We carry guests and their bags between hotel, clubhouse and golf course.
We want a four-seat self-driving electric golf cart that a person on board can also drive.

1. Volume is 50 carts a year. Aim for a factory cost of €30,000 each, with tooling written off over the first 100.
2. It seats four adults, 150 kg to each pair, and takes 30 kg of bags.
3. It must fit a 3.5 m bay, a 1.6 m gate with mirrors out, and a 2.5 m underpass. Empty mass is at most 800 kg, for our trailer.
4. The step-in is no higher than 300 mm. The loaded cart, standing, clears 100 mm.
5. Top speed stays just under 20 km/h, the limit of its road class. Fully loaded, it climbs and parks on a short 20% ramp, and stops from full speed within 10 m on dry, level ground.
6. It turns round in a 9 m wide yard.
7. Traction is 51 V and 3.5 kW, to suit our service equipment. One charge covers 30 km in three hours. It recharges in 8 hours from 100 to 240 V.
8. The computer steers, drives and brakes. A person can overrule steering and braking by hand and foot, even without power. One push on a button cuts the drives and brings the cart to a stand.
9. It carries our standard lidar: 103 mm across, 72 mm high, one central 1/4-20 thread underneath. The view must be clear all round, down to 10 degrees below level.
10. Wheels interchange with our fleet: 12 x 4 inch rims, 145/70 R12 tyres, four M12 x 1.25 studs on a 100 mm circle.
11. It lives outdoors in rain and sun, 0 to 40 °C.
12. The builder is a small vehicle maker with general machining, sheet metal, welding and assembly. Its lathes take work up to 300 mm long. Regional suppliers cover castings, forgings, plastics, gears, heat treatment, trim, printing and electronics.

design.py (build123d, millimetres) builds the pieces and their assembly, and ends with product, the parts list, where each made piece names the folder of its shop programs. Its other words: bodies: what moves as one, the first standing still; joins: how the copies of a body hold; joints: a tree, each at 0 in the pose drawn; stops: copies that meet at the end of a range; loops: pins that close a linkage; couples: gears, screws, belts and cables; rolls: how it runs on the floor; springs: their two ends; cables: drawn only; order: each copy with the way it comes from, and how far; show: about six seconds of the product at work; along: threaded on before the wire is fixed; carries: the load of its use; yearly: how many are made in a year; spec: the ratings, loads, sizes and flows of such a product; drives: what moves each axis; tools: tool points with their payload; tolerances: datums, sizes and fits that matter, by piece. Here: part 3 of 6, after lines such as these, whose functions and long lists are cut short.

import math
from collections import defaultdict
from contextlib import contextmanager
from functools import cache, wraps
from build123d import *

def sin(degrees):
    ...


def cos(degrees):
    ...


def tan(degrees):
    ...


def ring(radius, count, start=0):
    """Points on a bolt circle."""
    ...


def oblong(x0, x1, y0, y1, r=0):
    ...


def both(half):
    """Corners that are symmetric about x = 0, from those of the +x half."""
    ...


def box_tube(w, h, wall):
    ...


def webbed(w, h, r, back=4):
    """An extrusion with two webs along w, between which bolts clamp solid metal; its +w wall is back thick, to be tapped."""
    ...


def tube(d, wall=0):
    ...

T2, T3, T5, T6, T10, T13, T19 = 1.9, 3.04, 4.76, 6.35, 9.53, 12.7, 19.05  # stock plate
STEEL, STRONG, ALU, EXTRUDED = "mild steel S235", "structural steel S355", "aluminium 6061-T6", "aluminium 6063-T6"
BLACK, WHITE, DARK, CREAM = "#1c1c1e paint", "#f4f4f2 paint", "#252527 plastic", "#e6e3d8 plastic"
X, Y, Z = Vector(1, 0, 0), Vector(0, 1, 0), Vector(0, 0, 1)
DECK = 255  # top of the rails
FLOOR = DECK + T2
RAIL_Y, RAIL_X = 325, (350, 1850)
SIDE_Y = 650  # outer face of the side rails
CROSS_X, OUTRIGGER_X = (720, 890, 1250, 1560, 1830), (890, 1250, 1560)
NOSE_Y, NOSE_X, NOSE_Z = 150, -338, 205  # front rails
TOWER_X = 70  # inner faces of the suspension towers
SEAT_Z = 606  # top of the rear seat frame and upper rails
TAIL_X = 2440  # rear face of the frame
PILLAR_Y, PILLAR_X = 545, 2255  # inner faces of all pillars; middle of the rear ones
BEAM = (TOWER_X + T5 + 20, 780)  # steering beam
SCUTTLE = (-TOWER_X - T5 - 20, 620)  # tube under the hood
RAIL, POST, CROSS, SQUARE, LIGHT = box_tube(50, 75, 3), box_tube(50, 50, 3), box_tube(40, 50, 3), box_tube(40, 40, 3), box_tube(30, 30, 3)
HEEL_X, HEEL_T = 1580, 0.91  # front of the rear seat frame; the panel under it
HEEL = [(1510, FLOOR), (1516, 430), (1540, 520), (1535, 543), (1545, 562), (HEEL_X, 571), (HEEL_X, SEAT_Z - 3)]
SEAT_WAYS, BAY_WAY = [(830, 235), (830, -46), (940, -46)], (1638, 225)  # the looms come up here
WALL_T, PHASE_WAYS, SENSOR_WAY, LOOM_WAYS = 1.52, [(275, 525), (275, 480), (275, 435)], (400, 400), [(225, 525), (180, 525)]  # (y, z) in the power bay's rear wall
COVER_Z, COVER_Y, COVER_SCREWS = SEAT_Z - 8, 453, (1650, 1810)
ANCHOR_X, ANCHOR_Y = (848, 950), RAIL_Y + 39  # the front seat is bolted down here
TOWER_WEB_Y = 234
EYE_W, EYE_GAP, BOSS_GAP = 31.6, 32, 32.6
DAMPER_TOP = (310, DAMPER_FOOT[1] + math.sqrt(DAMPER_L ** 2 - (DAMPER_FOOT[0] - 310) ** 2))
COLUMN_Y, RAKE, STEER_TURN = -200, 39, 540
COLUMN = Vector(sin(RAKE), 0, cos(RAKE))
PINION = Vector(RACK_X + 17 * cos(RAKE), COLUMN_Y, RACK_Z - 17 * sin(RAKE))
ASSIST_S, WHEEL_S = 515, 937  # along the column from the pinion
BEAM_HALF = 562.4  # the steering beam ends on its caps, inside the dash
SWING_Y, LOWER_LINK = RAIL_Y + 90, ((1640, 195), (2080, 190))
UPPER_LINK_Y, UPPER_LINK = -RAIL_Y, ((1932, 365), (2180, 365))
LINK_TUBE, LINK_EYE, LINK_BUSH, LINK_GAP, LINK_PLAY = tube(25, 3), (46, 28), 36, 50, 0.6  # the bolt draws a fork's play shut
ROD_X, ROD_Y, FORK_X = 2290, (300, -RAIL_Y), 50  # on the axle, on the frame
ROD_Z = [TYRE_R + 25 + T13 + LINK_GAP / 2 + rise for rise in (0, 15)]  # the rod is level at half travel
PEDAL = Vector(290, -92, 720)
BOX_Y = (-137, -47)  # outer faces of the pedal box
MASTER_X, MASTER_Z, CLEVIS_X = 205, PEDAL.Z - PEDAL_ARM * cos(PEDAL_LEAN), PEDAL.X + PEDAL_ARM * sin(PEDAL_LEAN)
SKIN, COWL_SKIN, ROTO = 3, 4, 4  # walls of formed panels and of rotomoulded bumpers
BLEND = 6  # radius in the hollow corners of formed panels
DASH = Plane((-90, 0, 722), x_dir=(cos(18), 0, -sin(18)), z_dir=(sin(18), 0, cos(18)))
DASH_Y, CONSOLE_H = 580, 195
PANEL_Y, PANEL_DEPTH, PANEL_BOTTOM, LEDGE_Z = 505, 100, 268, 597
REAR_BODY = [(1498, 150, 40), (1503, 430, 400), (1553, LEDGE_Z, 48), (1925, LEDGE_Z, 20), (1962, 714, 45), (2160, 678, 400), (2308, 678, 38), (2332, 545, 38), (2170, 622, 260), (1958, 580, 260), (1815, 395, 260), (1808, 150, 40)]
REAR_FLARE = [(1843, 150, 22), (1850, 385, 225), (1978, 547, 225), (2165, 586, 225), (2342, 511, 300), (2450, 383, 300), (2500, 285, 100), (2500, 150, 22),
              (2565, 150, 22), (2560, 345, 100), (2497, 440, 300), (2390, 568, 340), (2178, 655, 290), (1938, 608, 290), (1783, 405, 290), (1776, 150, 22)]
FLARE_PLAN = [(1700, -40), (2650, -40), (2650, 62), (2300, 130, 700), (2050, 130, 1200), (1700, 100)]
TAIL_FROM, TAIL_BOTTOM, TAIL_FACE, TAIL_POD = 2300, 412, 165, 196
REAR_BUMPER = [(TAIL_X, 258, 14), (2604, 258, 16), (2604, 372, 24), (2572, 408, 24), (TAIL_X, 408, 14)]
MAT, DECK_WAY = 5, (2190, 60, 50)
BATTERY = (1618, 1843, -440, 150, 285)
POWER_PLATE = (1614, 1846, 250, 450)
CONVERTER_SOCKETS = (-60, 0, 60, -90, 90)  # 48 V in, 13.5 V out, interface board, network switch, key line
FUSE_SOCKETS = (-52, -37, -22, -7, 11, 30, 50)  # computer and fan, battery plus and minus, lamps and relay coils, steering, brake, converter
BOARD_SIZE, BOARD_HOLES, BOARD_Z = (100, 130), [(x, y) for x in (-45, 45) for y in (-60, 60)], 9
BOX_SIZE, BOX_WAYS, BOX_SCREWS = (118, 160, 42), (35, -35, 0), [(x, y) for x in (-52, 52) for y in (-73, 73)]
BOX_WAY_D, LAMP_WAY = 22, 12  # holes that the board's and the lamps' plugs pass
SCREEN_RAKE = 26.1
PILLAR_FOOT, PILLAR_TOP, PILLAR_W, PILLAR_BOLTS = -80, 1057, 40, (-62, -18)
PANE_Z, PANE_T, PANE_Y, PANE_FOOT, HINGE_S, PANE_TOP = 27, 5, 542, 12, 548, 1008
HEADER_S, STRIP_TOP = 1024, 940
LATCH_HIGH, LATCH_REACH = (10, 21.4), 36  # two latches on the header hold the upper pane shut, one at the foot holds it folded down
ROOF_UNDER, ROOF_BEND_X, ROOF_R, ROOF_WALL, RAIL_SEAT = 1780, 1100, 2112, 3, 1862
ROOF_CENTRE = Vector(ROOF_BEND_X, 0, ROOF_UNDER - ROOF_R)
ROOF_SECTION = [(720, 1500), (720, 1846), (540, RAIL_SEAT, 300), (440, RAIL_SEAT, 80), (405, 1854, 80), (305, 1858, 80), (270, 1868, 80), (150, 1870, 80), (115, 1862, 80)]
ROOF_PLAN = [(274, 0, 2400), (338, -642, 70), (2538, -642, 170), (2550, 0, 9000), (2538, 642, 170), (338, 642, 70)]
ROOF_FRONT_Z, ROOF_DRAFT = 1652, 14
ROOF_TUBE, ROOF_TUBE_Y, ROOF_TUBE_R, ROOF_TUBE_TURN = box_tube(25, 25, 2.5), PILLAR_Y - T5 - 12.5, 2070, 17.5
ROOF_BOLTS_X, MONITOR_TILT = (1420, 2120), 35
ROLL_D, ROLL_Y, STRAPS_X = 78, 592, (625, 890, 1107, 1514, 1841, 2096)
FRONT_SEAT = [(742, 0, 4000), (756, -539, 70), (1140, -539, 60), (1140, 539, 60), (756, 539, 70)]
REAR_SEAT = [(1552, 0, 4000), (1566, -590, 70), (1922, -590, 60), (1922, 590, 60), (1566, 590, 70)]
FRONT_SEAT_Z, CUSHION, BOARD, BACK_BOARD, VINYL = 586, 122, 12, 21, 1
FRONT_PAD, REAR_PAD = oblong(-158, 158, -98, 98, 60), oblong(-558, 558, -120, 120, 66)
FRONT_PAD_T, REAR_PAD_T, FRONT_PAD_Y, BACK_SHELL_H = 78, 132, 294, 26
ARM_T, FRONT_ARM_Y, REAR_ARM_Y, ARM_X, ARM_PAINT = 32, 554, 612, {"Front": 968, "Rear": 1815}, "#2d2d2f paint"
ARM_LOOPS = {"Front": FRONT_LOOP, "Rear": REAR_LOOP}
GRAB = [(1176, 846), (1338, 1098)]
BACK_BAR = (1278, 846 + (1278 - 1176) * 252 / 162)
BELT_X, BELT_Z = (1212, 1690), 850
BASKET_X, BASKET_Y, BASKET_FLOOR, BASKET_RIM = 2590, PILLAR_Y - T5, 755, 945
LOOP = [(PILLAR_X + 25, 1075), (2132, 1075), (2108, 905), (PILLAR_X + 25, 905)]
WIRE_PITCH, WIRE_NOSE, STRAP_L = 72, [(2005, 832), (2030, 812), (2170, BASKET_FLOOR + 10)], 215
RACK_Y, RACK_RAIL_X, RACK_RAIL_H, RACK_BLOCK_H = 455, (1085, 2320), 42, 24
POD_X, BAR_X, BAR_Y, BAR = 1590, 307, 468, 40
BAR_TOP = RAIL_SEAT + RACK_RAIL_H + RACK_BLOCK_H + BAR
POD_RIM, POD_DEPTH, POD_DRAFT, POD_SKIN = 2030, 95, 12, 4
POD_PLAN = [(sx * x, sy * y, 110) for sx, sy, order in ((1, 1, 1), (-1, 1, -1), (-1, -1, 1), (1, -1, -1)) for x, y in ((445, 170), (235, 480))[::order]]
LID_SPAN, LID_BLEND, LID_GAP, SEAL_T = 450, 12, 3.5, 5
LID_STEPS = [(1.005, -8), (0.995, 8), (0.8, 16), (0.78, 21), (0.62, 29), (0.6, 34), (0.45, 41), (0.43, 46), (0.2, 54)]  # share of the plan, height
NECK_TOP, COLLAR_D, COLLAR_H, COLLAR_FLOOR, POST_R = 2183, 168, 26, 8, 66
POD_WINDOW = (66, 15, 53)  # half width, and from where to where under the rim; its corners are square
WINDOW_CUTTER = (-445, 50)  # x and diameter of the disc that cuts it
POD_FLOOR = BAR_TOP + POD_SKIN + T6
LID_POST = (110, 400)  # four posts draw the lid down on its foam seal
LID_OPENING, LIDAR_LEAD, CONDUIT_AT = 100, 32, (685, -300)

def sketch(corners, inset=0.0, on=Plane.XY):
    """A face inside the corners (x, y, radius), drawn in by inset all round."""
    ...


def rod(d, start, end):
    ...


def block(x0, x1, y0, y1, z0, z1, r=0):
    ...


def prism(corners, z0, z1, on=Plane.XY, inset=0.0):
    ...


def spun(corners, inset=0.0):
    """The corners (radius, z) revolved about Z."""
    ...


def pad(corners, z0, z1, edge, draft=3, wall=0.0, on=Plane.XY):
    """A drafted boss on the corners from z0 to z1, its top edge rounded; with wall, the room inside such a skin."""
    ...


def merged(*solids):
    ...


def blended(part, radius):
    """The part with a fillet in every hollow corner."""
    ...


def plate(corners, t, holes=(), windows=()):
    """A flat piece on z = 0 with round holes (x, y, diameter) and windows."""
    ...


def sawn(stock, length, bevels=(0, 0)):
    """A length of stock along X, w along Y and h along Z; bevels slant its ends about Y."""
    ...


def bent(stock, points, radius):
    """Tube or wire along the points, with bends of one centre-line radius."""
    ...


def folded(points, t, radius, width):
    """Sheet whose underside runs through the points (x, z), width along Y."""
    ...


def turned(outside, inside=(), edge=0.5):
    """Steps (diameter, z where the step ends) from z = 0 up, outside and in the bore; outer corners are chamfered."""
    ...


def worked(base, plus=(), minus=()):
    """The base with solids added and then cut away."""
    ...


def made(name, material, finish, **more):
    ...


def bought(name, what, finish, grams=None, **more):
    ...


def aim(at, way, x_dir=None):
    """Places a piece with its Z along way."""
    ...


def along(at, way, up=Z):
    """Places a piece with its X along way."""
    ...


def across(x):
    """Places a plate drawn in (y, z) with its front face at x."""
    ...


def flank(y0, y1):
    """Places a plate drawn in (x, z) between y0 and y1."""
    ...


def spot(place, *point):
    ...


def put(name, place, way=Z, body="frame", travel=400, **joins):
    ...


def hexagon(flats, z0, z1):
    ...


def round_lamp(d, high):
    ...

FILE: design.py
@bought("Panel plug", "dished hole plug 22 mm, head 30, for sheet to 1 mm", DARK, 2, material="PA6")
def make_panel_plug():
    return spun([(0, -5), (11.1, -5), (11.1, 0), (15, 0), (15, 2, 1), (11, 2), (9, -2), (4, -2), (4, 0.5), (0, 1)])


@bought("Eyelet", "brass eyelet 7 x 15, as set", "chrome", 1, material="brass C260", set=True)
def make_eyelet():
    return spun([(3.5, -1.4), (7.5, -1.4), (7.5, -1), (4, -1), (4, 0), (7.5, 0), (6, 1.2), (3.5, 1.2)])


@bought("Side indicator", "flat amber LED side indicator 12 V 1 W, 60 x 26, smoked lens", "#6f7378 plastic", 20)
def make_side_indicator():
    return pad(oblong(-30, 30, -13, 13, 7), 0, 6.5, 2)


@made("Heel panel", "steel DC01", "#252527 paint")
def make_heel_panel():
    return folded(HEEL, HEEL_T, 6, 2 * PANEL_Y - 4)


@cache
def rear_panel_body(wall):
    """The left one: X and Y are the cart's x and z, Z points outward."""
    band = (pad(REAR_FLARE, -20, 160, 0, 3, wall) & prism(FLARE_PLAN, -800, 0, Plane.XZ, wall)).solid()
    tops = [face for face in band.faces() if face.normal_at().Z > 0.8]
    rim = [edge for face in tops for edge in face.edges() if sum(edge in other.edges() for other in tops) == 1]
    return blended(merged(pad(REAR_BODY, -20, PANEL_DEPTH, 22, 3, wall), band.fillet(11 - wall, rim)), BLEND + wall)


def pillar_notch():
    return oblong(PILLAR_X - 41, PILLAR_X + 41, -30, PILLAR_Y + 43 - PANEL_Y, 7)


def rear_panel():
    return worked(rear_panel_body(0), minus=[rear_panel_body(SKIN), block(1400, 2700, 0, 800, -60, 0), block(1400, 2700, 0, PANEL_BOTTOM, -60, 200), prism(pillar_notch(), -720, -650, Plane.XZ)])


@made("Left rear panel", "ASA", "#f4f4f2 plastic")
def make_left_rear_panel():
    return rear_panel()


@made("Right rear panel", "ASA", "#f4f4f2 plastic")
def make_right_rear_panel():
    return rear_panel().mirror(Plane.YZ)


@made("Panel tab", STEEL, BLACK)
def make_panel_tab():
    return plate(oblong(-20, 20, -44.6, 20, 4), T6)


@cache
def tail_body(wall):
    pods = [pad(oblong(*sorted((s * 256, s * 478)), 468, 648, 42), -20, TAIL_POD, 20, 3, wall) for s in (-1, 1)]
    return merged(pad(oblong(-484, 484, 330, 662, 56), -20, TAIL_FACE, 40, 3, wall), *pods)


@made("Tail cover", "ASA", "#151517 plastic")
def make_tail_cover():
    return worked(tail_body(0), minus=[tail_body(SKIN), block(-600, 600, 0, 800, -60, 0), block(-600, 600, 0, TAIL_BOTTOM, -60, 300)])


@made("Tail tube", STEEL, BLACK)
def make_tail_tube():
    return sawn(box_tube(TAIL_FROM + TAIL_FACE - SKIN - TAIL_X, 40, 3), 2 * RAIL_Y + 40)


@bought("Tail lamp", "LED stop and tail lamp 12 V 5 W, 105 round", "#b3231c plastic", 180)
def make_tail_lamp():
    return round_lamp(105, 34)


LAMP_STUD = [{"male": True, "d": 6, "pitch": 1, "from": [0, 0, 0], "to": [0, 0, -14]}]


@bought("Reflector", "red reflector, 56 round", "#b3231c plastic", 25, threads=LAMP_STUD)
def make_reflector():
    return merged(round_lamp(56, 18), rod(6, (0, 0, 0), (0, 0, -14)))


@bought("Reversing lamp", "LED reversing lamp 12 V 5 W, 70 round", "#d8d8d4 plastic", 140, threads=LAMP_STUD)
def make_reversing_lamp():
    return merged(round_lamp(70, 54), rod(6, (0, 0, 0), (0, 0, -14)))


@cache
def rear_bumper_body(wall):
    bar = prism(REAR_BUMPER, wall - 502, 502 - wall, Plane.XZ, wall)
    return bar.fillet(12 - wall, [edge for k in (0, -1) for edge in bar.faces().sort_by(Axis.Y)[k].edges()])


@made("Rear bumper", "HDPE", DARK)
def make_rear_bumper():
    return worked(rear_bumper_body(0), minus=[rear_bumper_body(ROTO)])


@made("Deck tube", STEEL, BLACK)
def make_deck_tube():
    return sawn(SQUARE, 960)


@made("Rear deck", "aluminium 5052-H32", BLACK)
def make_rear_deck():
    return plate(oblong(1965, TAIL_FROM - 2, -502, 502, 10), T3, holes=[DECK_WAY])


# Electrics
def casing(length, width, high, fins=0, ears=14):
    """A case on a 4 mm base whose ears stand out along Y, with cooling fins on top."""
    x, y = length / 2, width / 2
    gaps = [block(-x, x, v - 3, v + 3, high - fins, high) for v in range(18 - int(y), int(y) - 12, 12)] if fins else []
    return worked(block(-x, x, -y, y, 1, high, 3), [prism(oblong(-x, x, -y - ears, y + ears, 4), 0, 4)], gaps)


def studs(points, z, high=14):
    return [solid for x, y in points for solid in (rod(16, (x, y, z - 1), (x, y, z + 4)), rod(8, (x, y, z), (x, y, z + high)))]


BATTERY_STUDS, BATTERY_SOCKETS = [(-60, 260), (60, 260)], [(-18, 222), (18, 222)]


@bought("Traction battery", "lithium-ion battery 51 V 108 Ah, with protection circuit (battery manager), thermistors, service plug, and two sockets with 30 A fuses", "#3b3d40 paint", 88000,
        threads=[{"male": True, "d": 8, "pitch": 1.25, "from": [*BATTERY_STUDS[1], BATTERY[4] + 4], "to": [*BATTERY_STUDS[1], BATTERY[4] + 19]}])
def make_traction_battery():
    x0, x1, y0, y1, high = BATTERY
    sockets = [block(x - 13, x + 13, y - 12, y + 12, high - 5, high + 10, 2) for x, y in BATTERY_SOCKETS]
    return worked(casing(x1 - x0, y1 - y0, high, ears=24), [*studs(BATTERY_STUDS, high, 19), block(-30, 30, 100, 170, high - 5, high + 24, 4), *sockets], [block(-120, 120, y - 40, y + 40, high - 6, high) for y in (-180, -40)])


@made("Power plate", ALU, "aluminium")
def make_power_plate():
    return plate(oblong(*POWER_PLATE, 8), T6)


INVERTER_STUDS = [(x, -40) for x in (-64, -32, 0, 32, 64)]  # B-, B+, U, V, W


@bought("Inverter", "AC motor controller 48 V 350 A with CAN, key input with precharge, contactor driver and parking brake output", "#23324a plastic", 2400)
def make_inverter():
    return worked(casing(170, 140, 66), [*studs(INVERTER_STUDS, 66), block(-35, 35, 25, 55, 60, 84, 3)])


@bought("Contactor", "main contactor 80 V 200 A, coil 12 V 8 W", DARK, 700)
def make_contactor():
    return worked(casing(56, 44, 86), studs([(-15, 0), (15, 0)], 86))


FUSE_REACH = 60


@bought("Fuse", "battery terminal fuse 200 A 80 V on its bar, M8", "#c9a24a plastic", 110)
def make_fuse():
    """Bolted straight on the plus stud, so that no cable lies ahead of it."""
    body = [block(-11, 11, FUSE_REACH - 11, FUSE_REACH + 11, -24, 1, 2), rod(8, (0, FUSE_REACH, -38), (0, FUSE_REACH, -23))]
    return worked(prism(oblong(-10, 10, -11, FUSE_REACH + 10, 4), 0, 3), body, [rod(8.4, (0, 0, -1), (0, 0, 4))])


@bought("Precharge relay", "relay 80 V 10 A with 10 A fuse, coil 12 V 1 W", DARK, 90)
def make_precharge_relay():
    return worked(casing(50, 30, 48), [block(x - 7, x + 7, -8, 8, 46, 56, 1) for x in (-14, 14)])


@bought("Computer", "fanless industrial computer with GPU, Ethernet and CAN, 12 V 250 W", "#2f3236 paint", 7500)
def make_computer():
    return worked(casing(170, 250, 175, 18), [block(84, 108, y - 12, y + 12, 90, 112, 2) for y in (-80, -40, 0, 40, 80)])


@bought("Charger", "battery charger 100-240 V to 58 V, 1000 W", "aluminium", 4200)
def make_charger():
    return worked(casing(170, 180, 95, 22), [block(84, 106, y - 14, y + 14, 25, 50, 2) for y in (-40, 40)])


@bought("Buffer battery", "sealed lead battery 12 V 20 Ah in its clamp tray", "#303032 plastic", 6000)
def make_buffer_battery():
    return worked(casing(76, 150, 165), studs([(0, -52), (0, 52)], 165))


@bought("Fuse box", "fuse and relay box 12 V with earth bar: key relay 150 A, steering relay 80 A, brake relay 50 A; fuses 125, 80, 80, 40, 25, 15, 3 and 2 A", DARK, 900)
def make_fuse_box():
    return worked(casing(122, 44, 100), [block(x - 7, x + 7, -16, 16, 96, 108, 2) for x in FUSE_SOCKETS])


LAMP_SOCKETS = (-36, -12, 12, 36)  # supply, switches and CAN, front lamps, rear lamps


@bought("Lamp controller", "lamp controller 12 V with flasher, CAN, switch inputs and eight fused outputs of 3 A", DARK, 260)
def make_lamp_controller():
    return worked(casing(76, 100, 30), [block(-8, 8, y - 9, y + 9, 28, 38, 1) for y in LAMP_SOCKETS])


PLUG_HALF = 35


@bought("Loom plug", "sealed keyed plug and socket, 16 ways of 13 A, with mounting lug", "#55575a plastic", 45, material="PA6")
def make_loom_plug():
    """The halves are drawn mated, as one piece."""
    return merged(block(-11, 11, -PLUG_HALF, 4, 0, 17, 2), block(-9, 9, 0, PLUG_HALF, 1.5, 15.5, 2), block(-4, 4, -6, 20, 15, 19, 1), prism(oblong(-8, 8, -PLUG_HALF - 14, -20, 4), 0, 3))


FAN = "axial fan 120 x 120 x 25, 12 V, 135 m3/h"
FAN_SCREWS = ring(52.5 / cos(45), 4, 45)
VENTS = [(13 * (i + j / 2), 13 * j * sin(60)) for i in range(-4, 5) for j in range(-4, 5) if abs(i + j) <= 4]


@bought("Fan frame", FAN, "#151517 plastic", 101, material="PBT-GF30")
def make_fan_frame():
    flanges = [prism(oblong(-60, 60, -60, 60, 6), z, z + 4) for z in (0, 21)]
    duct = worked(rod(119, (0, 0, 0), (0, 0, 25)), flanges, [rod(115.6, (0, 0, 0), (0, 0, 25))])
    return worked(duct, [block(-59, 59, -3, 3, 0, 3.4), block(-3, 3, -59, 59, 0, 3.4), rod(42, (0, 0, 0), (0, 0, 3.4)), rod(8, (0, 0, 0), (0, 0, 18))])


@bought("Fan rotor", FAN, DARK, 70, material="PBT-GF30")
def make_fan_rotor():
    blades = [Rot(0, 0, 360 * k / 7) * Pos(0, 0, 14) * Rot(50, 0, 0) * block(15, 56, -11, 11, -0.7, 0.7) for k in range(7)]
    return worked(rod(42, (0, 0, 3.6), (0, 0, 24)), blades, [rod(8.1, (0, 0, 3), (0, 0, 18.2))])

@bought("Earth lug", "ring terminal M5, 2.5 mm2, with serrated washer", "brass", 2)
def make_earth_lug():
    return worked(rod(10, (0, 0, 0), (0, 0, 1.8)), [block(3, 12, -2.5, 2.5, 0, 1), block(10, 20, -2.5, 2.5, 0, 5)])


@bought("Converter", "DC converter 48 V to 13.5 V, 60 A, with key input and two outlets fused at 5 A", "#c9c3ae paint", 3000)
def make_converter():
    return worked(casing(120, 230, 88, 10), [block(59, 68, y - 14, y + 14, 20, 44, 2) for y in CONVERTER_SOCKETS])


@bought("Network switch", "Ethernet switch, CAN gateway and satellite receiver, 12 V 15 W", BLACK, 1400)
def make_network_switch():
    return worked(casing(120, 220, 92), [block(59, 66, y - 9, y + 9, 20, 36, 1) for y in (-60, -30, 0, 30, 60)])


@made("Interface box", "PA12", DARK)
def make_interface_box():
    x, y, high = BOX_SIZE[0] / 2, BOX_SIZE[1] / 2, BOX_SIZE[2]
    with BuildPart() as part:
        extrude(sketch(oblong(-x, x, -y, y, 7)), amount=high)
        extrude(sketch(oblong(-30, 30, -y - 14, y + 14, 5)), amount=4)
        extrude(sketch(oblong(-x, x, -y, y, 7), 2.5, Plane.XY.offset(3)), amount=high, mode=Mode.SUBTRACT)
        add([rod(11, (u, v, 0), (u, v, high)) for u, v in BOX_SCREWS] + [rod(8, (u, v, 0), (u, v, BOARD_Z)) for u, v in BOARD_HOLES])
        add([rod(BOX_WAY_D, (x - 4, v, 24), (x + 1, v, 24)) for v in BOX_WAYS], mode=Mode.SUBTRACT)
    return part.part


@bought("Insert M3", "INSERT M3x4", "brass")
def make_insert_m3():
    return spun(oblong(1.5, 2, -4, 0))


@bought("Insert M4", "INSERT M4x6", "brass")
def make_insert_m4():
    return spun(oblong(2, 2.5, -6, 0))


@bought("Insert M6", "INSERT M6x10", "brass")
def make_insert_m6():
    return spun(oblong(3, 3.5, -10, 0))


@made("Interface lid", "ABS", DARK)
def make_interface_lid():
    return plate(oblong(-BOX_SIZE[0] / 2, BOX_SIZE[0] / 2, -BOX_SIZE[1] / 2, BOX_SIZE[1] / 2, 7), 3)


@made("Interface board", "FR4", "#1c5c34 plastic")
def make_interface_board():
    return plate(oblong(-BOARD_SIZE[0] / 2, BOARD_SIZE[0] / 2, -BOARD_SIZE[1] / 2, BOARD_SIZE[1] / 2, 3), 1.6)


PANEL_THREAD = {"d": 22, "pitch": 1}


@bought("Stop button", "emergency stop button 22 mm, two NC contacts, 24 V 6 A", "#c8281e plastic", 60, threads=[{"male": True, **PANEL_THREAD, "from": [0, 0, 0], "to": [0, 0, -12]}])
def make_stop_button():
    return spun([(0, -34), (10, -34), (10, -12), (11, -12), (11, 0), (15, 0), (15, 8), (9, 10), (9, 18), (20, 19), (20, 28, 6), (0, 31)])


@bought("Key switch", "key switch 22 mm, 24 V 6 A, with key", "chrome", 60, threads=[{"male": True, **PANEL_THREAD, "from": [0, 0, 0], "to": [0, 0, -12]}])
def make_key_switch():
    return merged(spun([(0, -34), (10, -34), (10, -12), (11, -12), (11, 0), (14.5, 0), (14.5, 6, 2), (0, 6)]), prism(oblong(-11, 11, 5, 32, 6), -1.5, 1.5, Plane.XZ))


@bought("Mains inlet", "mains inlet 250 V 16 A with earth, 16 A fuse and flap, M22", DARK, 60, threads=[{"male": True, **PANEL_THREAD, "from": [0, 0, 0], "to": [0, 0, -12]}])
def make_mains_inlet():
    return spun([(0, -24), (10, -24), (10, -12), (11, -12), (11, 0), (19, 0), (19, 12, 3), (0, 12)])


@bought("Filler plug", "hole plug 30 mm, flat head 35, panel 4", DARK, 3, material="PA6")
def make_filler_plug():
    return spun([(0, 0), (13.5, 0), (13.5, -7), (15.1, -7), (15.1, 0), (17.5, 0), (17.5, 1.5, 1), (0, 1.5)])


@bought("Panel nut", "panel nut M22 x 1", DARK, 3, material="PA6", threads=[{"male": False, **PANEL_THREAD, "from": [0, 0, 0], "to": [0, 0, 5]}])
def make_panel_nut():
    return worked(hexagon(27, 0, 5), minus=[rod(22, (0, 0, 0), (0, 0, 5))])


@bought("Display", "speed and charge display with direction and mode keys, 12 V 3 W, CAN", "#17181b plastic", 220)
def make_display():
    return worked(pad(oblong(-36, 36, -62, 62, 9), 0, 18, 3), minus=[block(-26, 14, -50, 50, 17, 19)])


# Pillars, windscreen and roof
def front_pillar_bar(s):
    """One profile serves both sides, turned so that its thick wall is inboard."""
    return sawn(webbed(PILLAR_W, 66, 8, 8), PILLAR_TOP - PILLAR_FOOT, (0, s * SCREEN_RAKE))


@made("Left front pillar", EXTRUDED, WHITE)
def make_left_front_pillar():
    return front_pillar_bar(-1)


@made("Right front pillar", EXTRUDED, WHITE)
def make_right_front_pillar():
    return front_pillar_bar(1)


@made("Rear pillar", EXTRUDED, WHITE)
def make_rear_pillar():
    return sawn(webbed(PILLAR_W, 75, 8, 8), ROOF_UNDER - 2 - 648)


@made("Front pillar plate", STRONG, BLACK)
def make_front_pillar_plate():
    return plate([(-140, 596, 8), (-68, 596, 8), (-68, 698, 8), (-112, 698, 8), (-140, 640, 8)], T13)


@made("Rear pillar plate", STRONG, BLACK)
def make_rear_pillar_plate():
    return plate(oblong(PILLAR_X - 35, PILLAR_X + 35, SEAT_Z - 4, 735, 8), T13)


def roof_path(drop, y, first, last):
    """Corner points of what follows the roof's underside at a drop below it, from first degrees down the front curve to x = last."""
    radius = ROOF_TUBE_R + 12.5 - drop
    corner = Vector(ROOF_BEND_X - radius * tan(first / 2), y, ROOF_UNDER - drop)
    return [corner - Vector(cos(first), 0, sin(first)) * (radius * tan(first / 2) + 50), corner, Vector(last, y, corner.Z)], radius


@made("Roof side tube", STEEL, BLACK)
def make_roof_side_tube():
    return bent(ROOF_TUBE, *roof_path(12.5, 0, ROOF_TUBE_TURN, PILLAR_X + 35))


@made("Front roof tube", STEEL, BLACK)
def make_front_roof_tube():
    return sawn(ROOF_TUBE, 2 * ROOF_TUBE_Y - 25)


@made("Middle roof tube", STEEL, BLACK)
def make_middle_roof_tube():
    return sawn(ROOF_TUBE, 2 * ROOF_TUBE_Y - 25)


@made("Rear roof tube", STEEL, BLACK)
def make_rear_roof_tube():
    return sawn(ROOF_TUBE, 2 * ROOF_TUBE_Y - 25)


@made("Header tube", STEEL, BLACK)
def make_header_tube():
    return sawn(ROOF_TUBE, 2 * (PILLAR_Y - T5))


@made("Front roof gusset", STEEL, BLACK)
def make_front_roof_gusset():
    return plate([(310, 1560, 8), (345, 1538, 8), (490, 1662, 5), (490, 1684, 5), (380, 1646, 20), (350, 1642, 3)], T5)


@made("Rear roof gusset", STEEL, BLACK)
def make_rear_roof_gusset():
    return plate([(PILLAR_X - 25, 1640, 8), (PILLAR_X + 30, 1640, 8), (PILLAR_X + 30, ROOF_UNDER - 3, 5), (PILLAR_X - 75, ROOF_UNDER - 3, 5), (PILLAR_X - 75, ROOF_UNDER - 28, 10)], T5)


def roof_underside(inset, lift=0.0):
    """All that lies above the roof's underside."""
    turn = math.degrees(math.acos(1 - (ROOF_UNDER - ROOF_FRONT_Z) / ROOF_R))
    knee = ROOF_BEND_X - ROOF_R * tan((turn - 1.5) / 2)
    corners = [(150, ROOF_FRONT_Z), (knee - (ROOF_UNDER - ROOF_FRONT_Z) / tan(turn - 1.5), ROOF_FRONT_Z, 60), (knee, ROOF_UNDER, ROOF_R), (2650, ROOF_UNDER), (2650, 2000), (150, 2000)]
    return prism([(x, z + lift, *r) for x, z, *r in corners], -800, 800, Plane.XZ, inset)


@cache
def roof_body(wall):
    profile = sketch(both(ROOF_SECTION), wall, Plane.YZ.offset(ROOF_BEND_X))
    with BuildPart() as part:
        extrude(profile, amount=1500, dir=X)
        revolve(profile, Axis(ROOF_CENTRE, -Y), 30)
        add(pad(ROOF_PLAN, ROOF_FRONT_Z - 10, 1880, 0, ROOF_DRAFT, wall), mode=Mode.INTERSECT)
        add(roof_underside(wall), mode=Mode.INTERSECT)
        for sign, radius in ((1, 32), (-1, 10)):
            faces = [face for face in part.faces() if sign * face.normal_at().Z > 0.7]
            fillet([edge for face in faces for edge in face.edges() if sum(edge in other.edges() for other in faces) == 1], radius - wall)
    return part.part


@made("Roof", "HDPE", "#f4f4f2 plastic")
def make_roof():
    return worked(roof_body(0), minus=[roof_body(ROOF_WALL)])


def glazing_strip():
    return sawn({"type": "polygon", "outline": [(0, 0), (22, 0), (22, 5), (4, 5), (4, 22), (0, 22)]}, STRIP_TOP - PANE_FOOT)


@made("Left glazing strip", EXTRUDED, BLACK)
def make_left_glazing_strip():
    return glazing_strip()


@made("Right glazing strip", EXTRUDED, BLACK)
def make_right_glazing_strip():
    return glazing_strip()


@made("Lower pane", "acrylic", "clear")
def make_lower_pane():
    return plate(oblong(PANE_FOOT, HINGE_S - 3, -PANE_Y, PANE_Y, 6), PANE_T)


@made("Upper pane", "acrylic", "clear")
def make_upper_pane():
    return plate(oblong(HINGE_S + 3, PANE_TOP, -PANE_Y, PANE_Y, 6), PANE_T)


@made("Screen seal", "rubber EPDM", "black rubber")
def make_screen_seal():
    return sawn({"type": "rect", "w": 4, "h": 24}, 2 * PANE_Y - 50)


HINGE = "continuous windscreen hinge 1080, black anodised"


def hinge_leaf(s):
    return merged(block(*sorted((s * 7.2, s * 22)), -PANE_Y, PANE_Y, -8, 0), block(*sorted((s * 4.2, s * 8)), -PANE_Y, PANE_Y, -8, -7.2))


@bought("Hinge lower leaf", HINGE, BLACK, 500, material=EXTRUDED)
def make_hinge_lower_leaf():
    ends = [solid for s in (-1, 1) for solid in (rod(14, (0, s * 500, 0), (0, s * PANE_Y, 0)), block(-10, 0, *sorted((s * 500, s * PANE_Y)), -6, 0))]
    return merged(hinge_leaf(-1), *ends, rod(6, (0, -510, 0), (0, 510, 0)))


@bought("Hinge upper leaf", HINGE, BLACK, 500, material=EXTRUDED)
def make_hinge_upper_leaf():
    return worked(hinge_leaf(1), [rod(14, (0, -499.8, 0), (0, 499.8, 0)), block(0, 10, -499.8, 499.8, -6, 0)], [rod(6.1, (0, -510, 0), (0, 510, 0))])


@bought("Screen grip", "stick-on grip for a folding windscreen", DARK, 15, material="ABS")
def make_screen_grip():
    return pad(oblong(-18, 18, -24, 24, 9), 0, 8, 3)


LATCH = {high: f"quarter-turn latch with detents and stops, base {high:.0f} high" for high in LATCH_HIGH}


def latch_base(high):
    return worked(prism(oblong(-9, 9, -26, 26, 6), 0, high), minus=[rod(8.1, (0, 0, 3), (0, 0, high))])


def latch_wing(high):
    return merged(prism(oblong(-9, LATCH_REACH, -8, 8, 7), high + 0.1, high + 7), rod(8, (0, 0, 3.1), (0, 0, high + 1)))


@bought("Header latch base", LATCH[LATCH_HIGH[0]], BLACK, 25, material="zinc")
def make_header_latch_base():
    return latch_base(LATCH_HIGH[0])


@bought("Header latch wing", LATCH[LATCH_HIGH[0]], BLACK, 20, material="zinc")
def make_header_latch_wing():
    return latch_wing(LATCH_HIGH[0])


@bought("Foot latch base", LATCH[LATCH_HIGH[1]], BLACK, 45, material="zinc")
def make_foot_latch_base():
    return latch_base(LATCH_HIGH[1])


@bought("Foot latch wing", LATCH[LATCH_HIGH[1]], BLACK, 25, material="zinc")
def make_foot_latch_wing():
    return latch_wing(LATCH_HIGH[1])


CURTAIN = "sewn PVC side curtain with straps and buckles"


@cache
def side_curtain():
    """The right one, rolled up under the roof's edge, with its hem and straps."""
    drop = ROLL_D / 2 + 3
    roll = bent(tube(ROLL_D), *roof_path(drop, ROLL_Y, 17.6, PILLAR_X - 45))
    hem = bent({"type": "rect", "w": 2, "h": 46}, *roof_path(26, ROOF_TUBE_Y + 12, 14, PILLAR_X - 85))
    straps = [under_roof(x, ROLL_Y, drop) * rod(ROLL_D + 3, (-12, 0, 0), (12, 0, 0)) for x in STRAPS_X]
    return merged(roll, hem, *straps)


def under_roof(x, y, drop):
    """A place that follows the roof frame, X along it."""
    turn = math.degrees(math.asin(max(ROOF_BEND_X - x, 0) / ROOF_TUBE_R))
    return Pos(max(x, ROOF_BEND_X), y, ROOF_UNDER - 12.5 - ROOF_TUBE_R) * Rot(0, -turn, 0) * Pos(0, 0, ROOF_TUBE_R + 12.5 - drop)


@bought("Left curtain", CURTAIN, "#e4e4e6 plastic", 3000, material="fabric")
def make_left_curtain():
    return side_curtain().mirror(Plane.XZ)


@bought("Right curtain", CURTAIN, "#e4e4e6 plastic", 3000, material="fabric")
def make_right_curtain():
    return side_curtain()


@bought("Rear curtain", "sewn PVC rain curtain, rear, rolled up", "#d4d4d2 plastic", 1500, material="fabric")
def make_rear_curtain():
    return merged(rod(84, (0, -515, -135), (0, 515, -135)), block(-2, 0, -505, 505, -100, 10), *(rod(88, (0, y - 12, -135), (0, y + 12, -135)) for y in (-390, -130, 130, 390)))


@bought("Buckle", CURTAIN, DARK, 10, material="acetal (POM)")
def make_buckle():
    return worked(block(-15, 15, -24, 24, 0, 9, 2), minus=[block(*sorted((s * 10, s * 16)), -8, 6, -1, 10) for s in (-1, 1)] + [block(-11, 11, *sorted((s * 16, s * 19)), -1, 10) for s in (-1, 1)])


@made("Quarter window", "PET", "clear")
def make_quarter_window():
    corners = [(-66, 716, 5), (358, 1580, 5), (425, 1570, 20), (640, 1632, 5), (556, 1520, 400), (446, 1320, 500), (422, 735, 5), (300, 640, 200), (196, 612, 10), (125, 716, 30)]
    return plate(corners, 0.5, windows=[oblong(BEAM[0] - 28, BEAM[0] + 56, BEAM[1] - 26, BEAM[1] + 26, 12)])


@made("Quarter skirt", "fabric", "#ececea plastic")
def make_quarter_skirt():
    return plate([(186, 622, 3), (298, 656, 200), (423, 760, 3), (378, 400, 100), (368, 275, 3), (345, 275, 3), (284, 395, 60), (244, 520, 100)], 1)


@bought("Monitor", "21 inch monitor 12 V 25 W, VESA 100", "#17181b plastic", 3800)
def make_monitor():
    return worked(block(-150, 150, -245, 245, -36, 0, 6), minus=[block(-136, 136, -231, 231, -37, -34)])


@made("Monitor bracket", STEEL, BLACK)
def make_monitor_bracket():
    return folded([(16, 0), (-24, 0), (-24 - 280 * sin(MONITOR_TILT), -280 * cos(MONITOR_TILT))][::-1], T3, 4, 130)


@bought("Recorder camera", "drive recorder camera 12 V 3 W", "#77746f plastic", 250)
def make_recorder_camera():
    return merged(block(-75, -8, -60, 60, -40, 10, 8), block(-12, 0, -45, 45, -50, 10), rod(14, (-45, 38, 5), (-45, 38, 13)))


@bought("Interior mirror", "wide interior mirror 300", DARK, 400)
def make_interior_mirror():
    return merged(block(-72, -16, -150, 150, -30, -8, 8), block(-20, 0, -16, 16, -22, 10), block(-4, 0, -45, 45, -10, 10))


KEYBOARD_ARM = [(0, 0, 0), (0, -150, 0), (190, -420, 66), (190, -600, 66)]


@made("Keyboard arm", "stainless steel 304", "stainless steel")
def make_keyboard_arm():
    return bent(tube(19), KEYBOARD_ARM, 60)


@made("Keyboard arm foot", "stainless steel 304", "stainless steel")
def make_keyboard_arm_foot():
    return plate(oblong(-45, 45, -14, 14, 6), T5)


@made("Keyboard tray", "stainless steel 304", "stainless steel")
def make_keyboard_tray():
    return folded([(-70, 22), (-70, 0), (70, 0), (70, 22)], 1.52, 2, 220)


# Seats: vinyl over moulded foam on plywood
def cushion_body(corners, high, wall):
    return pad(corners, -10, high, 52, 2, wall)


def seat_cover(corners, high):
    return worked(cushion_body(corners, high, 0), minus=[cushion_body(corners, high, VINYL), block(-3000, 3000, -700, 700, -20, 0)])


def seat_foam(corners, high, board=BOARD):
    return worked(cushion_body(corners, high, VINYL), minus=[block(-3000, 3000, -700, 700, -20, board)])


def seat_board(corners, t=BOARD):
    with BuildPart() as part:
        extrude(sketch(corners, VINYL + 0.6 + t * tan(2)), amount=t)
    return part.part


@made("Front seat board", "plywood", BLACK)
def make_front_seat_board():
    return seat_board(FRONT_SEAT)


@made("Front seat foam", "foam", "#d9cfa4 plastic")
def make_front_seat_foam():
    return seat_foam(FRONT_SEAT, CUSHION)


@made("Front seat cover", "fabric", CREAM)
def make_front_seat_cover():
    return seat_cover(FRONT_SEAT, CUSHION)


@made("Rear seat board", "plywood", BLACK)
def make_rear_seat_board():
    return seat_board(REAR_SEAT)


@made("Rear seat foam", "foam", "#d9cfa4 plastic")
def make_rear_seat_foam():
    return seat_foam(REAR_SEAT, CUSHION)


@made("Rear seat cover", "fabric", CREAM)
def make_rear_seat_cover():
    return seat_cover(REAR_SEAT, CUSHION)


@made("Front back board", "plywood", BLACK)
def make_front_back_board():
    return seat_board(FRONT_PAD)


@made("Front back foam", "foam", "#d9cfa4 plastic")
def make_front_back_foam():
    return seat_foam(FRONT_PAD, FRONT_PAD_T)


@made("Front back cover", "fabric", CREAM)
def make_front_back_cover():
    return seat_cover(FRONT_PAD, FRONT_PAD_T)


@cache
def back_shell_body(wall):
    return pad(FRONT_PAD, -10, BACK_SHELL_H, 18, 4, wall)


@made("Backrest spacer", ALU, "aluminium")
def make_backrest_spacer():
    return sawn(tube(20, 3), BACK_SHELL_H - SKIN - 0.1)


@made("Front back shell", "ABS", DARK)
def make_front_back_shell():
    return worked(back_shell_body(0), minus=[back_shell_body(SKIN), block(-200, 200, -200, 200, -20, 0.12)])


@made("Rear back board", "plywood", "#e6e3d8 paint")
def make_rear_back_board():
    return seat_board(REAR_PAD, BACK_BOARD)


@made("Rear back foam", "foam", "#d9cfa4 plastic")
def make_rear_back_foam():
    return seat_foam(REAR_PAD, REAR_PAD_T, BACK_BOARD)


@made("Rear back cover", "fabric", CREAM)
def make_rear_back_cover():
    return seat_cover(REAR_PAD, REAR_PAD_T)


@bought("Wood insert", "threaded insert for wood M6 x 10, flush", "zinc steel", 1.4, material="zinc",
        threads=[{"male": False, "d": 6, "pitch": 1, "from": [0, 0, 0], "to": [0, 0, -10]}, {"male": True, "d": 12, "pitch": -3.5, "from": [0, 0, 0], "to": [0, 0, -10]}])
def make_wood_insert():
    return spun(oblong(3, 6, -10, 0))


@cache
def armrest(end):
    outside, inside = ARM_LOOPS[end]
    with BuildPart() as part:
        for z in (0, ARM_T):
            levels = [(ARM_T / 2, 0), (z, ARM_T / 2 * tan(2))]
            add(Solid.make_loft([sketch(outside, inset, Plane.XY.offset(h)).outer_wire() for h, inset in levels], ruled=True)
                - Solid.make_loft([sketch(inside, -inset, Plane.XY.offset(h)).outer_wire() for h, inset in levels], ruled=True))
        fillet([edge for face in part.faces().filter_by(Plane.XY) for edge in face.edges()], 10)
    return part.part


@made("Left front armrest", "aluminium A356", ARM_PAINT)
def make_left_front_armrest():
    return armrest("Front")


@made("Right front armrest", "aluminium A356", ARM_PAINT)
def make_right_front_armrest():
    return armrest("Front")


@made("Left rear armrest", "aluminium A356", ARM_PAINT)
def make_left_rear_armrest():
    return armrest("Rear")


@made("Right rear armrest", "aluminium A356", ARM_PAINT)
def make_right_rear_armrest():
    return armrest("Rear")


@made("Front armrest bracket", STRONG, BLACK)
def make_front_armrest_bracket():
    return plate(oblong(0, FRONT_ARM_Y - T10 - 397.5, -42, 42), T10)


@made("Rear armrest bracket", STRONG, BLACK)
def make_rear_armrest_bracket():
    return plate(oblong(0, REAR_ARM_Y - T10 - 485, -42, 42), T10)


@made("Armrest plate", STRONG, BLACK)
def make_armrest_plate():
    return plate(both([(42, -T10), (42, 52, 14)]), T10)


@made("Seat base plate", STRONG, BLACK)
def make_seat_base_plate():
    return plate([(797, -404, 24), (1001, -404, 24), (1001, 404, 6), (963, 404, 2), (963, 390, 4), (835, 390, 4), (835, 404, 2), (797, 404, 6)], T6, holes=[(x, y, 46) for x, y in SEAT_WAYS])


@made("Front seat post", STRONG, BLACK)
def make_front_seat_post():
    return sawn(ROOF_TUBE, FRONT_SEAT_Z - 25 - FLOOR - COWL_SKIN - T6)


@made("Front seat side tube", STRONG, BLACK)
def make_front_seat_side_tube():
    return sawn(ROOF_TUBE, 320)


@made("Front seat cross tube", STRONG, BLACK)
def make_front_seat_cross_tube():
    return sawn(ROOF_TUBE, 745)


@made("Back post tab", STRONG, BLACK)
def make_back_post_tab():
    return plate(oblong(1100, 1192, -25, 25, 4), T6)


@made("Grab rail", "stainless steel 304", "stainless steel")
def make_grab_rail():
    y = FRONT_ARM_Y - 12.5
    return bent(tube(25, 2), [(GRAB[k][0], s * y, GRAB[k][1]) for k, s in ((0, -1), (1, -1), (1, 1), (0, 1))], 60)


@made("Grab rail end", "stainless steel 304", "stainless steel")
def make_grab_rail_end():
    """Fills the tube where it is screwed to the armrest."""
    return sawn(tube(20.64), 95)


@made("Back bar", "stainless steel 304", "stainless steel")
def make_back_bar():
    return sawn({"type": "rect", "w": 20, "h": 30}, 2 * (FRONT_ARM_Y - 25))


@made("Back post", "stainless steel 304", "stainless steel")
def make_back_post():
    return bent(tube(25), [(1168, 0, FRONT_SEAT_Z), (1168, 0, 680), *(spot(back_bar_place(0), 0, 0, z) for z in (-75, -15))], 80)


def back_bar_place(y):
    return along((BACK_BAR[0], y, BACK_BAR[1]), Y, Vector(sin(10), 0, cos(10)))


@bought("Hip belt", "webbing belt 38 with buckle and two anchor eyes", "#161616 plastic", 120, material="fabric")
def make_hip_belt():
    half, out = (BELT_X[1] - BELT_X[0]) / 2, REAR_ARM_Y - FRONT_ARM_Y - ARM_T - 2
    web = folded([(-half - 12, 0), (-half + 50, 0), (half - 50, out), (half + 12, out)], 2, 10, 32)
    adjusters = [block(x - 9, x + 9, -20, 20, z, z + 6, 2) for x, z in ((-half + 30, 1), (-90, 7), (half - 90, out - 2), (half - 35, out - 5))]
    return merged(web, block(-45, 15, -21, 21, 3, 19, 5), *adjusters)


@bought("High stop lamp", "LED high stop lamp 12 V 3 W", "#b3231c plastic", 90)
def make_high_stop_lamp():
    return merged(block(0, 3, -100, 100, -11, 11), block(1, 30, -75, 75, -30, 11, 6))


# Basket of welded wire, with the rear backrest's loops
def hoop(d, x, z):
    y = BASKET_Y - d / 2
    return bent(tube(d), [(PILLAR_X - 25, -y, z), (x, -y, z), (x, y, z), (PILLAR_X - 25, y, z)], 50)


@made("Basket rim", STEEL, BLACK)
def make_basket_rim():
    return hoop(10, BASKET_X, BASKET_RIM)


@made("Basket hoop", STEEL, BLACK)
def make_basket_hoop():
    return hoop(14, BASKET_X + 2, BASKET_FLOOR)


@made("Basket long wire", STEEL, BLACK)
def make_basket_long_wire():
    z = BASKET_FLOOR + 10
    return bent(tube(6), [*((x, 0, h) for x, h in WIRE_NOSE), (BASKET_X - 8, 0, z), (BASKET_X - 8, 0, BASKET_RIM + 3)], 15)


@made("Basket cross wire", STEEL, BLACK)
def make_basket_cross_wire():
    y, z = BASKET_Y - 13, BASKET_FLOOR + 4
    return bent(tube(6), [(0, -y, BASKET_RIM + 3), (0, -y, z), (0, y, z), (0, y, BASKET_RIM + 3)], 15)


@made("Basket bar", STRONG, BLACK)
def make_basket_bar():
    return sawn(tube(10), 2 * (BASKET_Y - 14))


@made("Basket stay", STEEL, BLACK)
def make_basket_stay():
    return bent(tube(8), [(PILLAR_X + 5, 0, 1052), (PILLAR_X + 60, 0, 1052), (2525, 0, 978), (2525, 0, BASKET_RIM + 5)], 15)


@made("Basket bracket", STEEL, BLACK)
def make_basket_bracket():
    return plate(oblong(PILLAR_X - 30, PILLAR_X + 30, 740, 1098, 8), T5)


@made("Backrest loop", STEEL, BLACK)
def make_backrest_loop():
    return bent(tube(22), [(x, 0, z) for x, z in LOOP], 44)


@made("Basket strap", STEEL, BLACK)
def make_basket_strap():
    return plate(oblong(0, STRAP_L, -15, 15, 3), T3)


@made("Basket leg", STEEL, "zinc steel")
def make_basket_leg():
    return sawn(ROOF_TUBE, BASKET_FLOOR + 2 - 5 - REAR_BUMPER[3][1] - 25)


@made("Basket foot", STEEL, "zinc steel")
def make_basket_foot():
    return sawn(ROOF_TUBE, 520)


# Roof rack and sensor pod
RACK_RAIL, RACK_BAR = webbed(RACK_RAIL_H, 46, 9, 8), webbed(BAR, BAR, 4)


@made("Rack rail", EXTRUDED, "#dcdddf paint")
def make_rack_rail():
    return sawn(RACK_RAIL, RACK_RAIL_X[1] - RACK_RAIL_X[0] - 8)


def end_plug(stock):
    return merged(prism(stock["outline"], 0, 4), *(prism(room, -6, 0, inset=0.2) for room in stock["holes"][::2]))


@made("Rail plug", "PA12", "#e8e8e6 plastic")
def make_rail_plug():
    return end_plug(RACK_RAIL)


@made("Roof sleeve", ALU, "aluminium")
def make_roof_sleeve():
    return sawn(tube(16, 3), RAIL_SEAT - ROOF_UNDER)


@made("Rack block", ALU, "aluminium")
def make_rack_block():
    return sawn({"type": "rect", "w": 25, "h": RACK_BLOCK_H}, BAR)


@made("Rack cross bar", EXTRUDED, "aluminium")
def make_rack_cross_bar():
    return sawn(RACK_BAR, 2 * BAR_Y)


@made("Bar plug", "PA12", DARK)
def make_bar_plug():
    return end_plug(RACK_BAR)


@cache
def tray_body(wall):
    """Formed upside down: Z runs down from the rim. Two channels take the cross bars."""
    floor = POD_RIM - BAR_TOP
    channels = [prism([(x - 78, POD_DEPTH + 8), (x - 26, floor, 12), (x + 26, floor, 12), (x + 78, POD_DEPTH + 8)], -600, 600, Plane.XZ, -wall) for x in (-BAR_X, BAR_X)]
    grown = [(x + math.copysign(2, x), y + math.copysign(2, y), r) for x, y, r in POD_PLAN]
    tub = pad(grown, -10, POD_DEPTH, 42, POD_DRAFT, wall)
    with BuildPart() as part:
        add(worked(tub, minus=channels))
        cut = [face for face in part.faces() if tub.is_inside(face.position_at(0.5, 0.5) + face.normal_at())]
        fillet([edge for face in cut for edge in face.edges() if sum(edge in other.edges() for other in cut) == 1], 12 - wall)
    return part.part


@made("Pod tray", "ASA", "#f4f4f2 plastic")
def make_pod_tray():
    (half, low, high), (x, d) = POD_WINDOW, WINDOW_CUTTER
    window = prism(oblong(x - d, x + d / 2, -half, half, d / 2), low, high)
    return worked(tray_body(0), minus=[tray_body(POD_SKIN), block(-600, 600, -600, 600, -50, 0), window])


@cache
def lid_body(wall):
    slope = [Vector(LID_SPAN * share, z) for share, z in LID_STEPS]
    normals = [Z.cross(b - a).normalized() for a, b in zip(slope, slope[1:])]
    rings = []
    for (share, z), a, b in zip(LID_STEPS, normals[:1] + normals, normals + normals[-1:]):
        shift = (a + b) * (wall / (1 + a.dot(b)))
        rings.append(sketch([(x * share, y * share, r * share * (3.2 - 2.2 * share)) for x, y, r in POD_PLAN], -shift.X, Plane.XY.offset(z + shift.Y)).outer_wire())
    top = NECK_TOP - POD_RIM
    neck = [(-wall, 20), (175, 20), (175, 42), (98, 58, 42), (COLLAR_D / 2 + 1, top, 10), (-wall, top)]
    terraces = Solid.make_loft(rings, ruled=True)
    for radius, levels in ((LID_BLEND - wall, rings[1:-1:2]), (LID_BLEND + wall, rings[2:-1:2])):
        terraces = terraces.fillet(radius, [edge for edge in terraces.edges() if any(all(abs((edge @ t).Z - (level @ 0).Z) < 1e-4 for t in (0, 1)) for level in levels)])
    return merged(terraces, spun(neck, wall))


@made("Pod lid", "ASA", "#f4f4f2 plastic")
def make_pod_lid():
    return worked(lid_body(0), minus=[lid_body(POD_SKIN), block(-600, 600, -600, 600, -50, LID_GAP), rod(LID_OPENING, (0, 0, 100), (0, 0, 200))])


@made("Pod seal", "foam", "#d8d8d4 rubber")
def make_pod_seal():
    with BuildPart() as part:
        extrude(sketch(POD_PLAN, 0.5), amount=SEAL_T)
        extrude(sketch(POD_PLAN, 6.5), amount=SEAL_T, mode=Mode.SUBTRACT)
    return part.part


@made("Pod pane", "acrylic", "clear")
def make_pod_pane():
    return plate(oblong(-74, 74, -25, 25, 6), 2)


@made("Pod plate", ALU, "aluminium")
def make_pod_plate():
    corners = [(-392, -40, 8), (-345, -60, 20), (-345, -190, 15), (-270, -190, 15), (-130, -110, 60), (130, -110, 60), (270, -190, 15), (345, -190, 15)]
    return plate(corners + [(x, -y, r) for x, y, r in corners[::-1]], T6, holes=[(0, 0, 50)])


@made("Lid post", "PA12", "#e8e8e6 plastic")
def make_lid_post():
    x, y = LID_POST
    post = spun([(0, POD_SKIN - POD_DEPTH), (9, POD_SKIN - POD_DEPTH), (9, -12), (16, 0), (16, 40), (0, 40)]).translate((x, y, 0))
    return (post & merged(lid_body(POD_SKIN + 0.1), block(x - 20, x + 20, y - 20, y + 20, -POD_DEPTH, 0))).translate((-x, -y, 0))


@bought("Roof grommet", "rubber conduit sleeve 15 x 22 x 125", "black rubber", 25, material="rubber")
def make_roof_grommet():
    return spun(oblong(7.6, 11, 0, 125))


@made("Lidar post", ALU, "aluminium")
def make_lidar_post():
    return sawn(tube(16), NECK_TOP - POD_SKIN - POD_FLOOR)


@made("Lidar collar", ALU, "#2f7fd0 paint")
def make_lidar_collar():
    return turned([(COLLAR_D, COLLAR_H)], [(6.6, COLLAR_FLOOR - 1), (40, COLLAR_FLOOR), (104, COLLAR_H)])


LIDAR = "16-channel lidar 12 V 8 W, 103 x 72, with its own motor, bearing and encoder"
QUARTER_INCH = {"d": 6.35, "pitch": 1.27}  # 1/4-20 UNC; the two dowel holes beside it are left out


@bought("Lidar housing", LIDAR, "aluminium", 480, threads=[{"male": False, **QUARTER_INCH, "from": [0, 0, 0], "to": [0, 0, 10]}])
def make_lidar_housing():
    return spun([(3.175, 0), (51.6, 0), (51.6, 18), (6, 18), (6, 57), (51.6, 57), (51.6, 69, 5), (0, 71.7), (0, 10), (3.175, 10)])


@bought("Lidar window", LIDAR, "#14251f plastic", 60)
def make_lidar_window():
    return spun(oblong(48.5, 50.8, 18, 57))


@bought("Lidar rotor", LIDAR, BLACK, 290)
def make_lidar_rotor():
    return worked(spun(oblong(6.05, 46, 18.1, 56.9)), minus=[rod(26, (36, y, 37), (50, y, 37)) for y in (-15, 15)])


@bought("Lidar screw", "socket screw 1/4-20 UNC x 5/8", "stainless steel", 6, threads=[{"male": True, **QUARTER_INCH, "from": [0, 0, 0], "to": [0, 0, -15.9]}])
def make_lidar_screw():
    return worked(rod(9.5, (0, 0, 0), (0, 0, 6.35)), [rod(6.35, (0, 0, 0), (0, 0, -15.9))], [hexagon(4.76, 3, 7)])


@bought("Camera", "Ethernet camera 12 V 3 W with 6 mm lens", BLACK, 140)
def make_camera():
    return merged(block(-21, 21, -17, 17, 0, 34, 2), rod(30, (-20, 0, 18), (-50, 0, 18)))


@bought("Inertial sensor", "inertial sensor 12 V 1 W, CAN", "#d0702a paint", 90)
def make_inertial_sensor():
    return casing(56, 42, 24)


@bought("Satellite antenna", "GNSS antenna 5 V", DARK, 180)
def make_satellite_antenna():
    return spun([(0, 0), (45, 0), (45, 16, 8), (20, 30, 40), (0, 30)])


@bought("Pod socket", "sealed panel socket M25 x 1.5, 19 ways, with its keyed plug, IP67", DARK, 45, material="PA6", threads=[{"male": True, "d": 25, "pitch": 1.5, "from": [0, 0, 0], "to": [0, 0, -10]}])
def make_pod_socket():
    return worked(hexagon(32, 0, 7), [rod(25, (0, 0, -10), (0, 0, 0)), spun([(0, 7), (15, 7), (15, 18, 5), (0, 18)])])


@bought("Pod vent", "snap-in membrane vent, 22 mm hole, head 40, IP67", "#d9d6c8 plastic", 6, material="PA6")
def make_pod_vent():
    return spun([(8, -7), (11.1, -7), (11.1, 0), (20, 0), (20, 9, 5), (0, 9), (0, 6), (8, 6)])


@bought("Socket nut", "lock nut M25 x 1.5", DARK, 3, material="PA6", threads=[{"male": False, "d": 25, "pitch": 1.5, "from": [0, 0, 0], "to": [0, 0, 5]}])
def make_socket_nut():
    return worked(hexagon(32, 0, 5), minus=[rod(25, (0, 0, 0), (0, 0, 5))])


# ---- Assembly, in the order of the line ----
# The frame is welded in its jig (MAG)
rail = {s: put("Main rail", along((RAIL_X[0], s * RAIL_Y, DECK - 37.5), X)) for s in (-1, 1)}
front_cross = put("Front crossmember", along((RAIL_X[0] - 20, 15 - SIDE_Y, DECK - 37.5), Y), weld=rail.values())
cross = {x: put("Crossmember", along((x, 25 - RAIL_Y, DECK - 25), Y), weld=rail.values()) for x in CROSS_X}
outrigger, side_rail, nose_rail, upper_rail, post = {}, {}, {}, {}, {}
for s in (-1, 1):
    outrigger[s] = [put("Outrigger", along((x, s * (RAIL_Y + 25), DECK - 25), Y * s), weld=rail[s]) for x in OUTRIGGER_X]
    side_rail[s] = put("Side rail", along((RAIL_X[0], s * (SIDE_Y - 15), DECK - 25), X, Z * s), weld=[front_cross, *outrigger[s]])
    put("Centre rail", along((RAIL_X[0], s * NOSE_Y, DECK - 25), X), weld=[front_cross, cross[CROSS_X[0]]])
    nose_rail[s] = put("Front rail", along((NOSE_X, s * NOSE_Y, NOSE_Z), X), weld=front_cross)
floor = put("Floor plate", Pos(0, 0, DECK), weld=[front_cross, *rail.values(), *side_rail.values()])
anchors = [put("Floor anchor", along((x, s * ANCHOR_Y, DECK - T13), X * s), -Z, weld=[rail[s], floor]) for s in (-1, 1) for x in ANCHOR_X]
rear_tower = put("Rear tower", across(TOWER_X), -X, travel=500, weld=nose_rail.values())
front_tower = put("Front tower", across(-TOWER_X - T5), -X, weld=nose_rail.values())
for s in (-1, 1):
    tie = put("Tower tie", along((-TOWER_X, s * 200, 605), X), weld=[front_tower, rear_tower])
    put("Beam gusset", flank(s * 200 - T5 / 2, s * 200 + T5 / 2), weld=[tie, rear_tower])
    put("Tower shelf", along((0, s * (NOSE_Y + 25), NOSE_Z), X * s), Y * s, weld=[nose_rail[s], front_tower, rear_tower])
    put("Tower web", flank(s * TOWER_WEB_Y, s * (TOWER_WEB_Y + T5)), Y * s, weld=[front_tower, rear_tower])
scuttle = put("Scuttle tube", along((SCUTTLE[0], T13 - PILLAR_Y, SCUTTLE[1]), Y), -X, weld=front_tower)
bumper_beam = put("Bumper beam", along((NOSE_X + 20, -NOSE_Y - 25, NOSE_Z + 25 + 37.5), Y), weld=nose_rail.values())
bulkhead = put("Bulkhead", Pos(), X + Z, weld=[floor, rear_tower])
for s in (-1, 1):
    post[s] = put("Rear post", along((RAIL_X[1] + 25, s * RAIL_Y, DECK - 75), Z, X), X, weld=rail[s])
seat_cross = put("Seat cross tube", along((RAIL_X[1] + 25, -485, SEAT_Z - 25), Y), weld=post.values())
bay_wall = put("Bay wall", across(RAIL_X[1] - WALL_T), weld=[floor, seat_cross, *post.values()])

for s in (-1, 1):
    upper_rail[s] = put("Upper rail", along((RAIL_X[1] + 50, s * RAIL_Y, SEAT_Z - 25), X), weld=seat_cross)
    put("Knee gusset", flank(s * RAIL_Y - T6 / 2, s * RAIL_Y + T6 / 2), X - Z, travel=100, weld=[post[s], upper_rail[s]])
pillar_tube = put("Pillar tube", along((PILLAR_X, T13 - PILLAR_Y, SEAT_Z + 20), Y), weld=upper_rail.values())
drops = [put("Drop post", along((TAIL_X - 20, s * RAIL_Y, 355), Z, X), X, weld=upper_rail[s]) for s in (-1, 1)]
rear_beam = put("Rear beam", along((TAIL_X - 20, -550, 355 - 37.5), Y), X, weld=drops)
seat_side, cover_tabs = {}, {}
for s in (-1, 1):
    leg = put("Seat post", along((HEEL_X + 15, s * 470, FLOOR), Z, X), weld=floor)
    seat_side[s] = put("Seat side tube", along((HEEL_X, s * 470, SEAT_Z - 15), X), weld=[leg, seat_cross])
    cover_tabs.update({(x, s * 440, COVER_Z + 3): put("Cover tab", along((x, s * 440, COVER_Z - T6), X * s), weld=seat_side[s]) for x in COVER_SCREWS})
seat_front = put("Seat front tube", along((HEEL_X + 15, -455, SEAT_Z - 15), Y), weld=seat_side.values())

for s in (-1, 1):
    for x, tower_plate in ((-TOWER_X, front_tower), (BOSS_GAP / 2, rear_tower)):
        put("Damper boss", along((x, s * DAMPER_TOP[0], DAMPER_TOP[1]), X), Y * s, weld=tower_plate)
beam = put("Steering beam", along((BEAM[0], -BEAM_HALF, BEAM[1]), Y), weld=rear_tower)


def on_column(s):
    return aim(PINION + COLUMN * s, COLUMN, Vector(cos(RAKE), 0, -sin(RAKE)))


column_plate = put("Column plate", on_column(ASSIST_S - T10), X, weld=beam)


def fork(y, k):
    """Places one of two lugs, with room for a pillow ball between them."""
    return flank(y + k * LINK_GAP / 2, y + k * (LINK_GAP / 2 + T6))


lower_lugs, damper_lugs = {}, {}
for s in (-1, 1):
    lower_lugs[s] = [put("Lower link lug", fork(s * SWING_Y, k), -Z, weld=[outrigger[s][2], floor]) for k in (-1, 1)]
    damper_lugs[s] = [put("Damper lug", fork(s * SWING_Y, k), -Z, weld=pillar_tube) for k in (-1, 1)]
upper_lugs = [put("Upper link lug", fork(UPPER_LINK_Y, k), -Z, weld=post[-1]) for k in (-1, 1)]
rod_ends = [Vector(ROD_X, y, z) for y, z in zip(ROD_Y, ROD_Z)]
rod_post = put("Rod post", along(rod_ends[1] + Vector(FORK_X, 0, LINK_GAP / 2 + T13), Z, X), -Z, weld=upper_rail[-1])
frame_fork = [put("Frame rod lug", Pos(rod_ends[1] + Z * (LINK_GAP / 2)), -Z, weld=rod_post)]
fork_block = put("Rod fork block", along(rod_ends[1] + Vector(FORK_X, 0, -LINK_GAP / 2), Z, X), -Z, weld=frame_fork)
frame_fork.append(put("Rod fork plate", Pos(rod_ends[1] - Z * (LINK_GAP / 2 + T6)), -Z, weld=fork_block))

box_sides = [put(name, flank(y, y + T6), X, weld=beam) for name, y in (("Pedal box side", BOX_Y[0]), ("Actuator plate", BOX_Y[1] - T6))]
master_plate = put("Master cylinder plate", across(MASTER_X) * Pos(PEDAL.Y, MASTER_Z), Z, weld=box_sides)


def ledge(x, s, under=0):
    """A place on the rear panel's drafted ledge, or so far under it."""
    up = Vector(0, s * sin(3), cos(3))
    return aim(Vector(x, s * (PANEL_Y + 25), LEDGE_Z - 45 * tan(3)) - up * under, up, X * s)


def dash_side(s, under=0):
    """The place where the steering beam's line meets the dash's side."""
    out = Y * (s * cos(3)) + DASH.z_dir * sin(3)
    high = DASH.to_local_coords(Vector(BEAM[0], 0, BEAM[1])).Z
    return aim(Vector(BEAM[0], s * (DASH_Y + 1 - (high + 20) * tan(3)), BEAM[1]) - out * under, out)


LEDGE_SCREWS = (1625, 1750)
panel_tabs, beam_cap, flap_block = {}, {}, {}
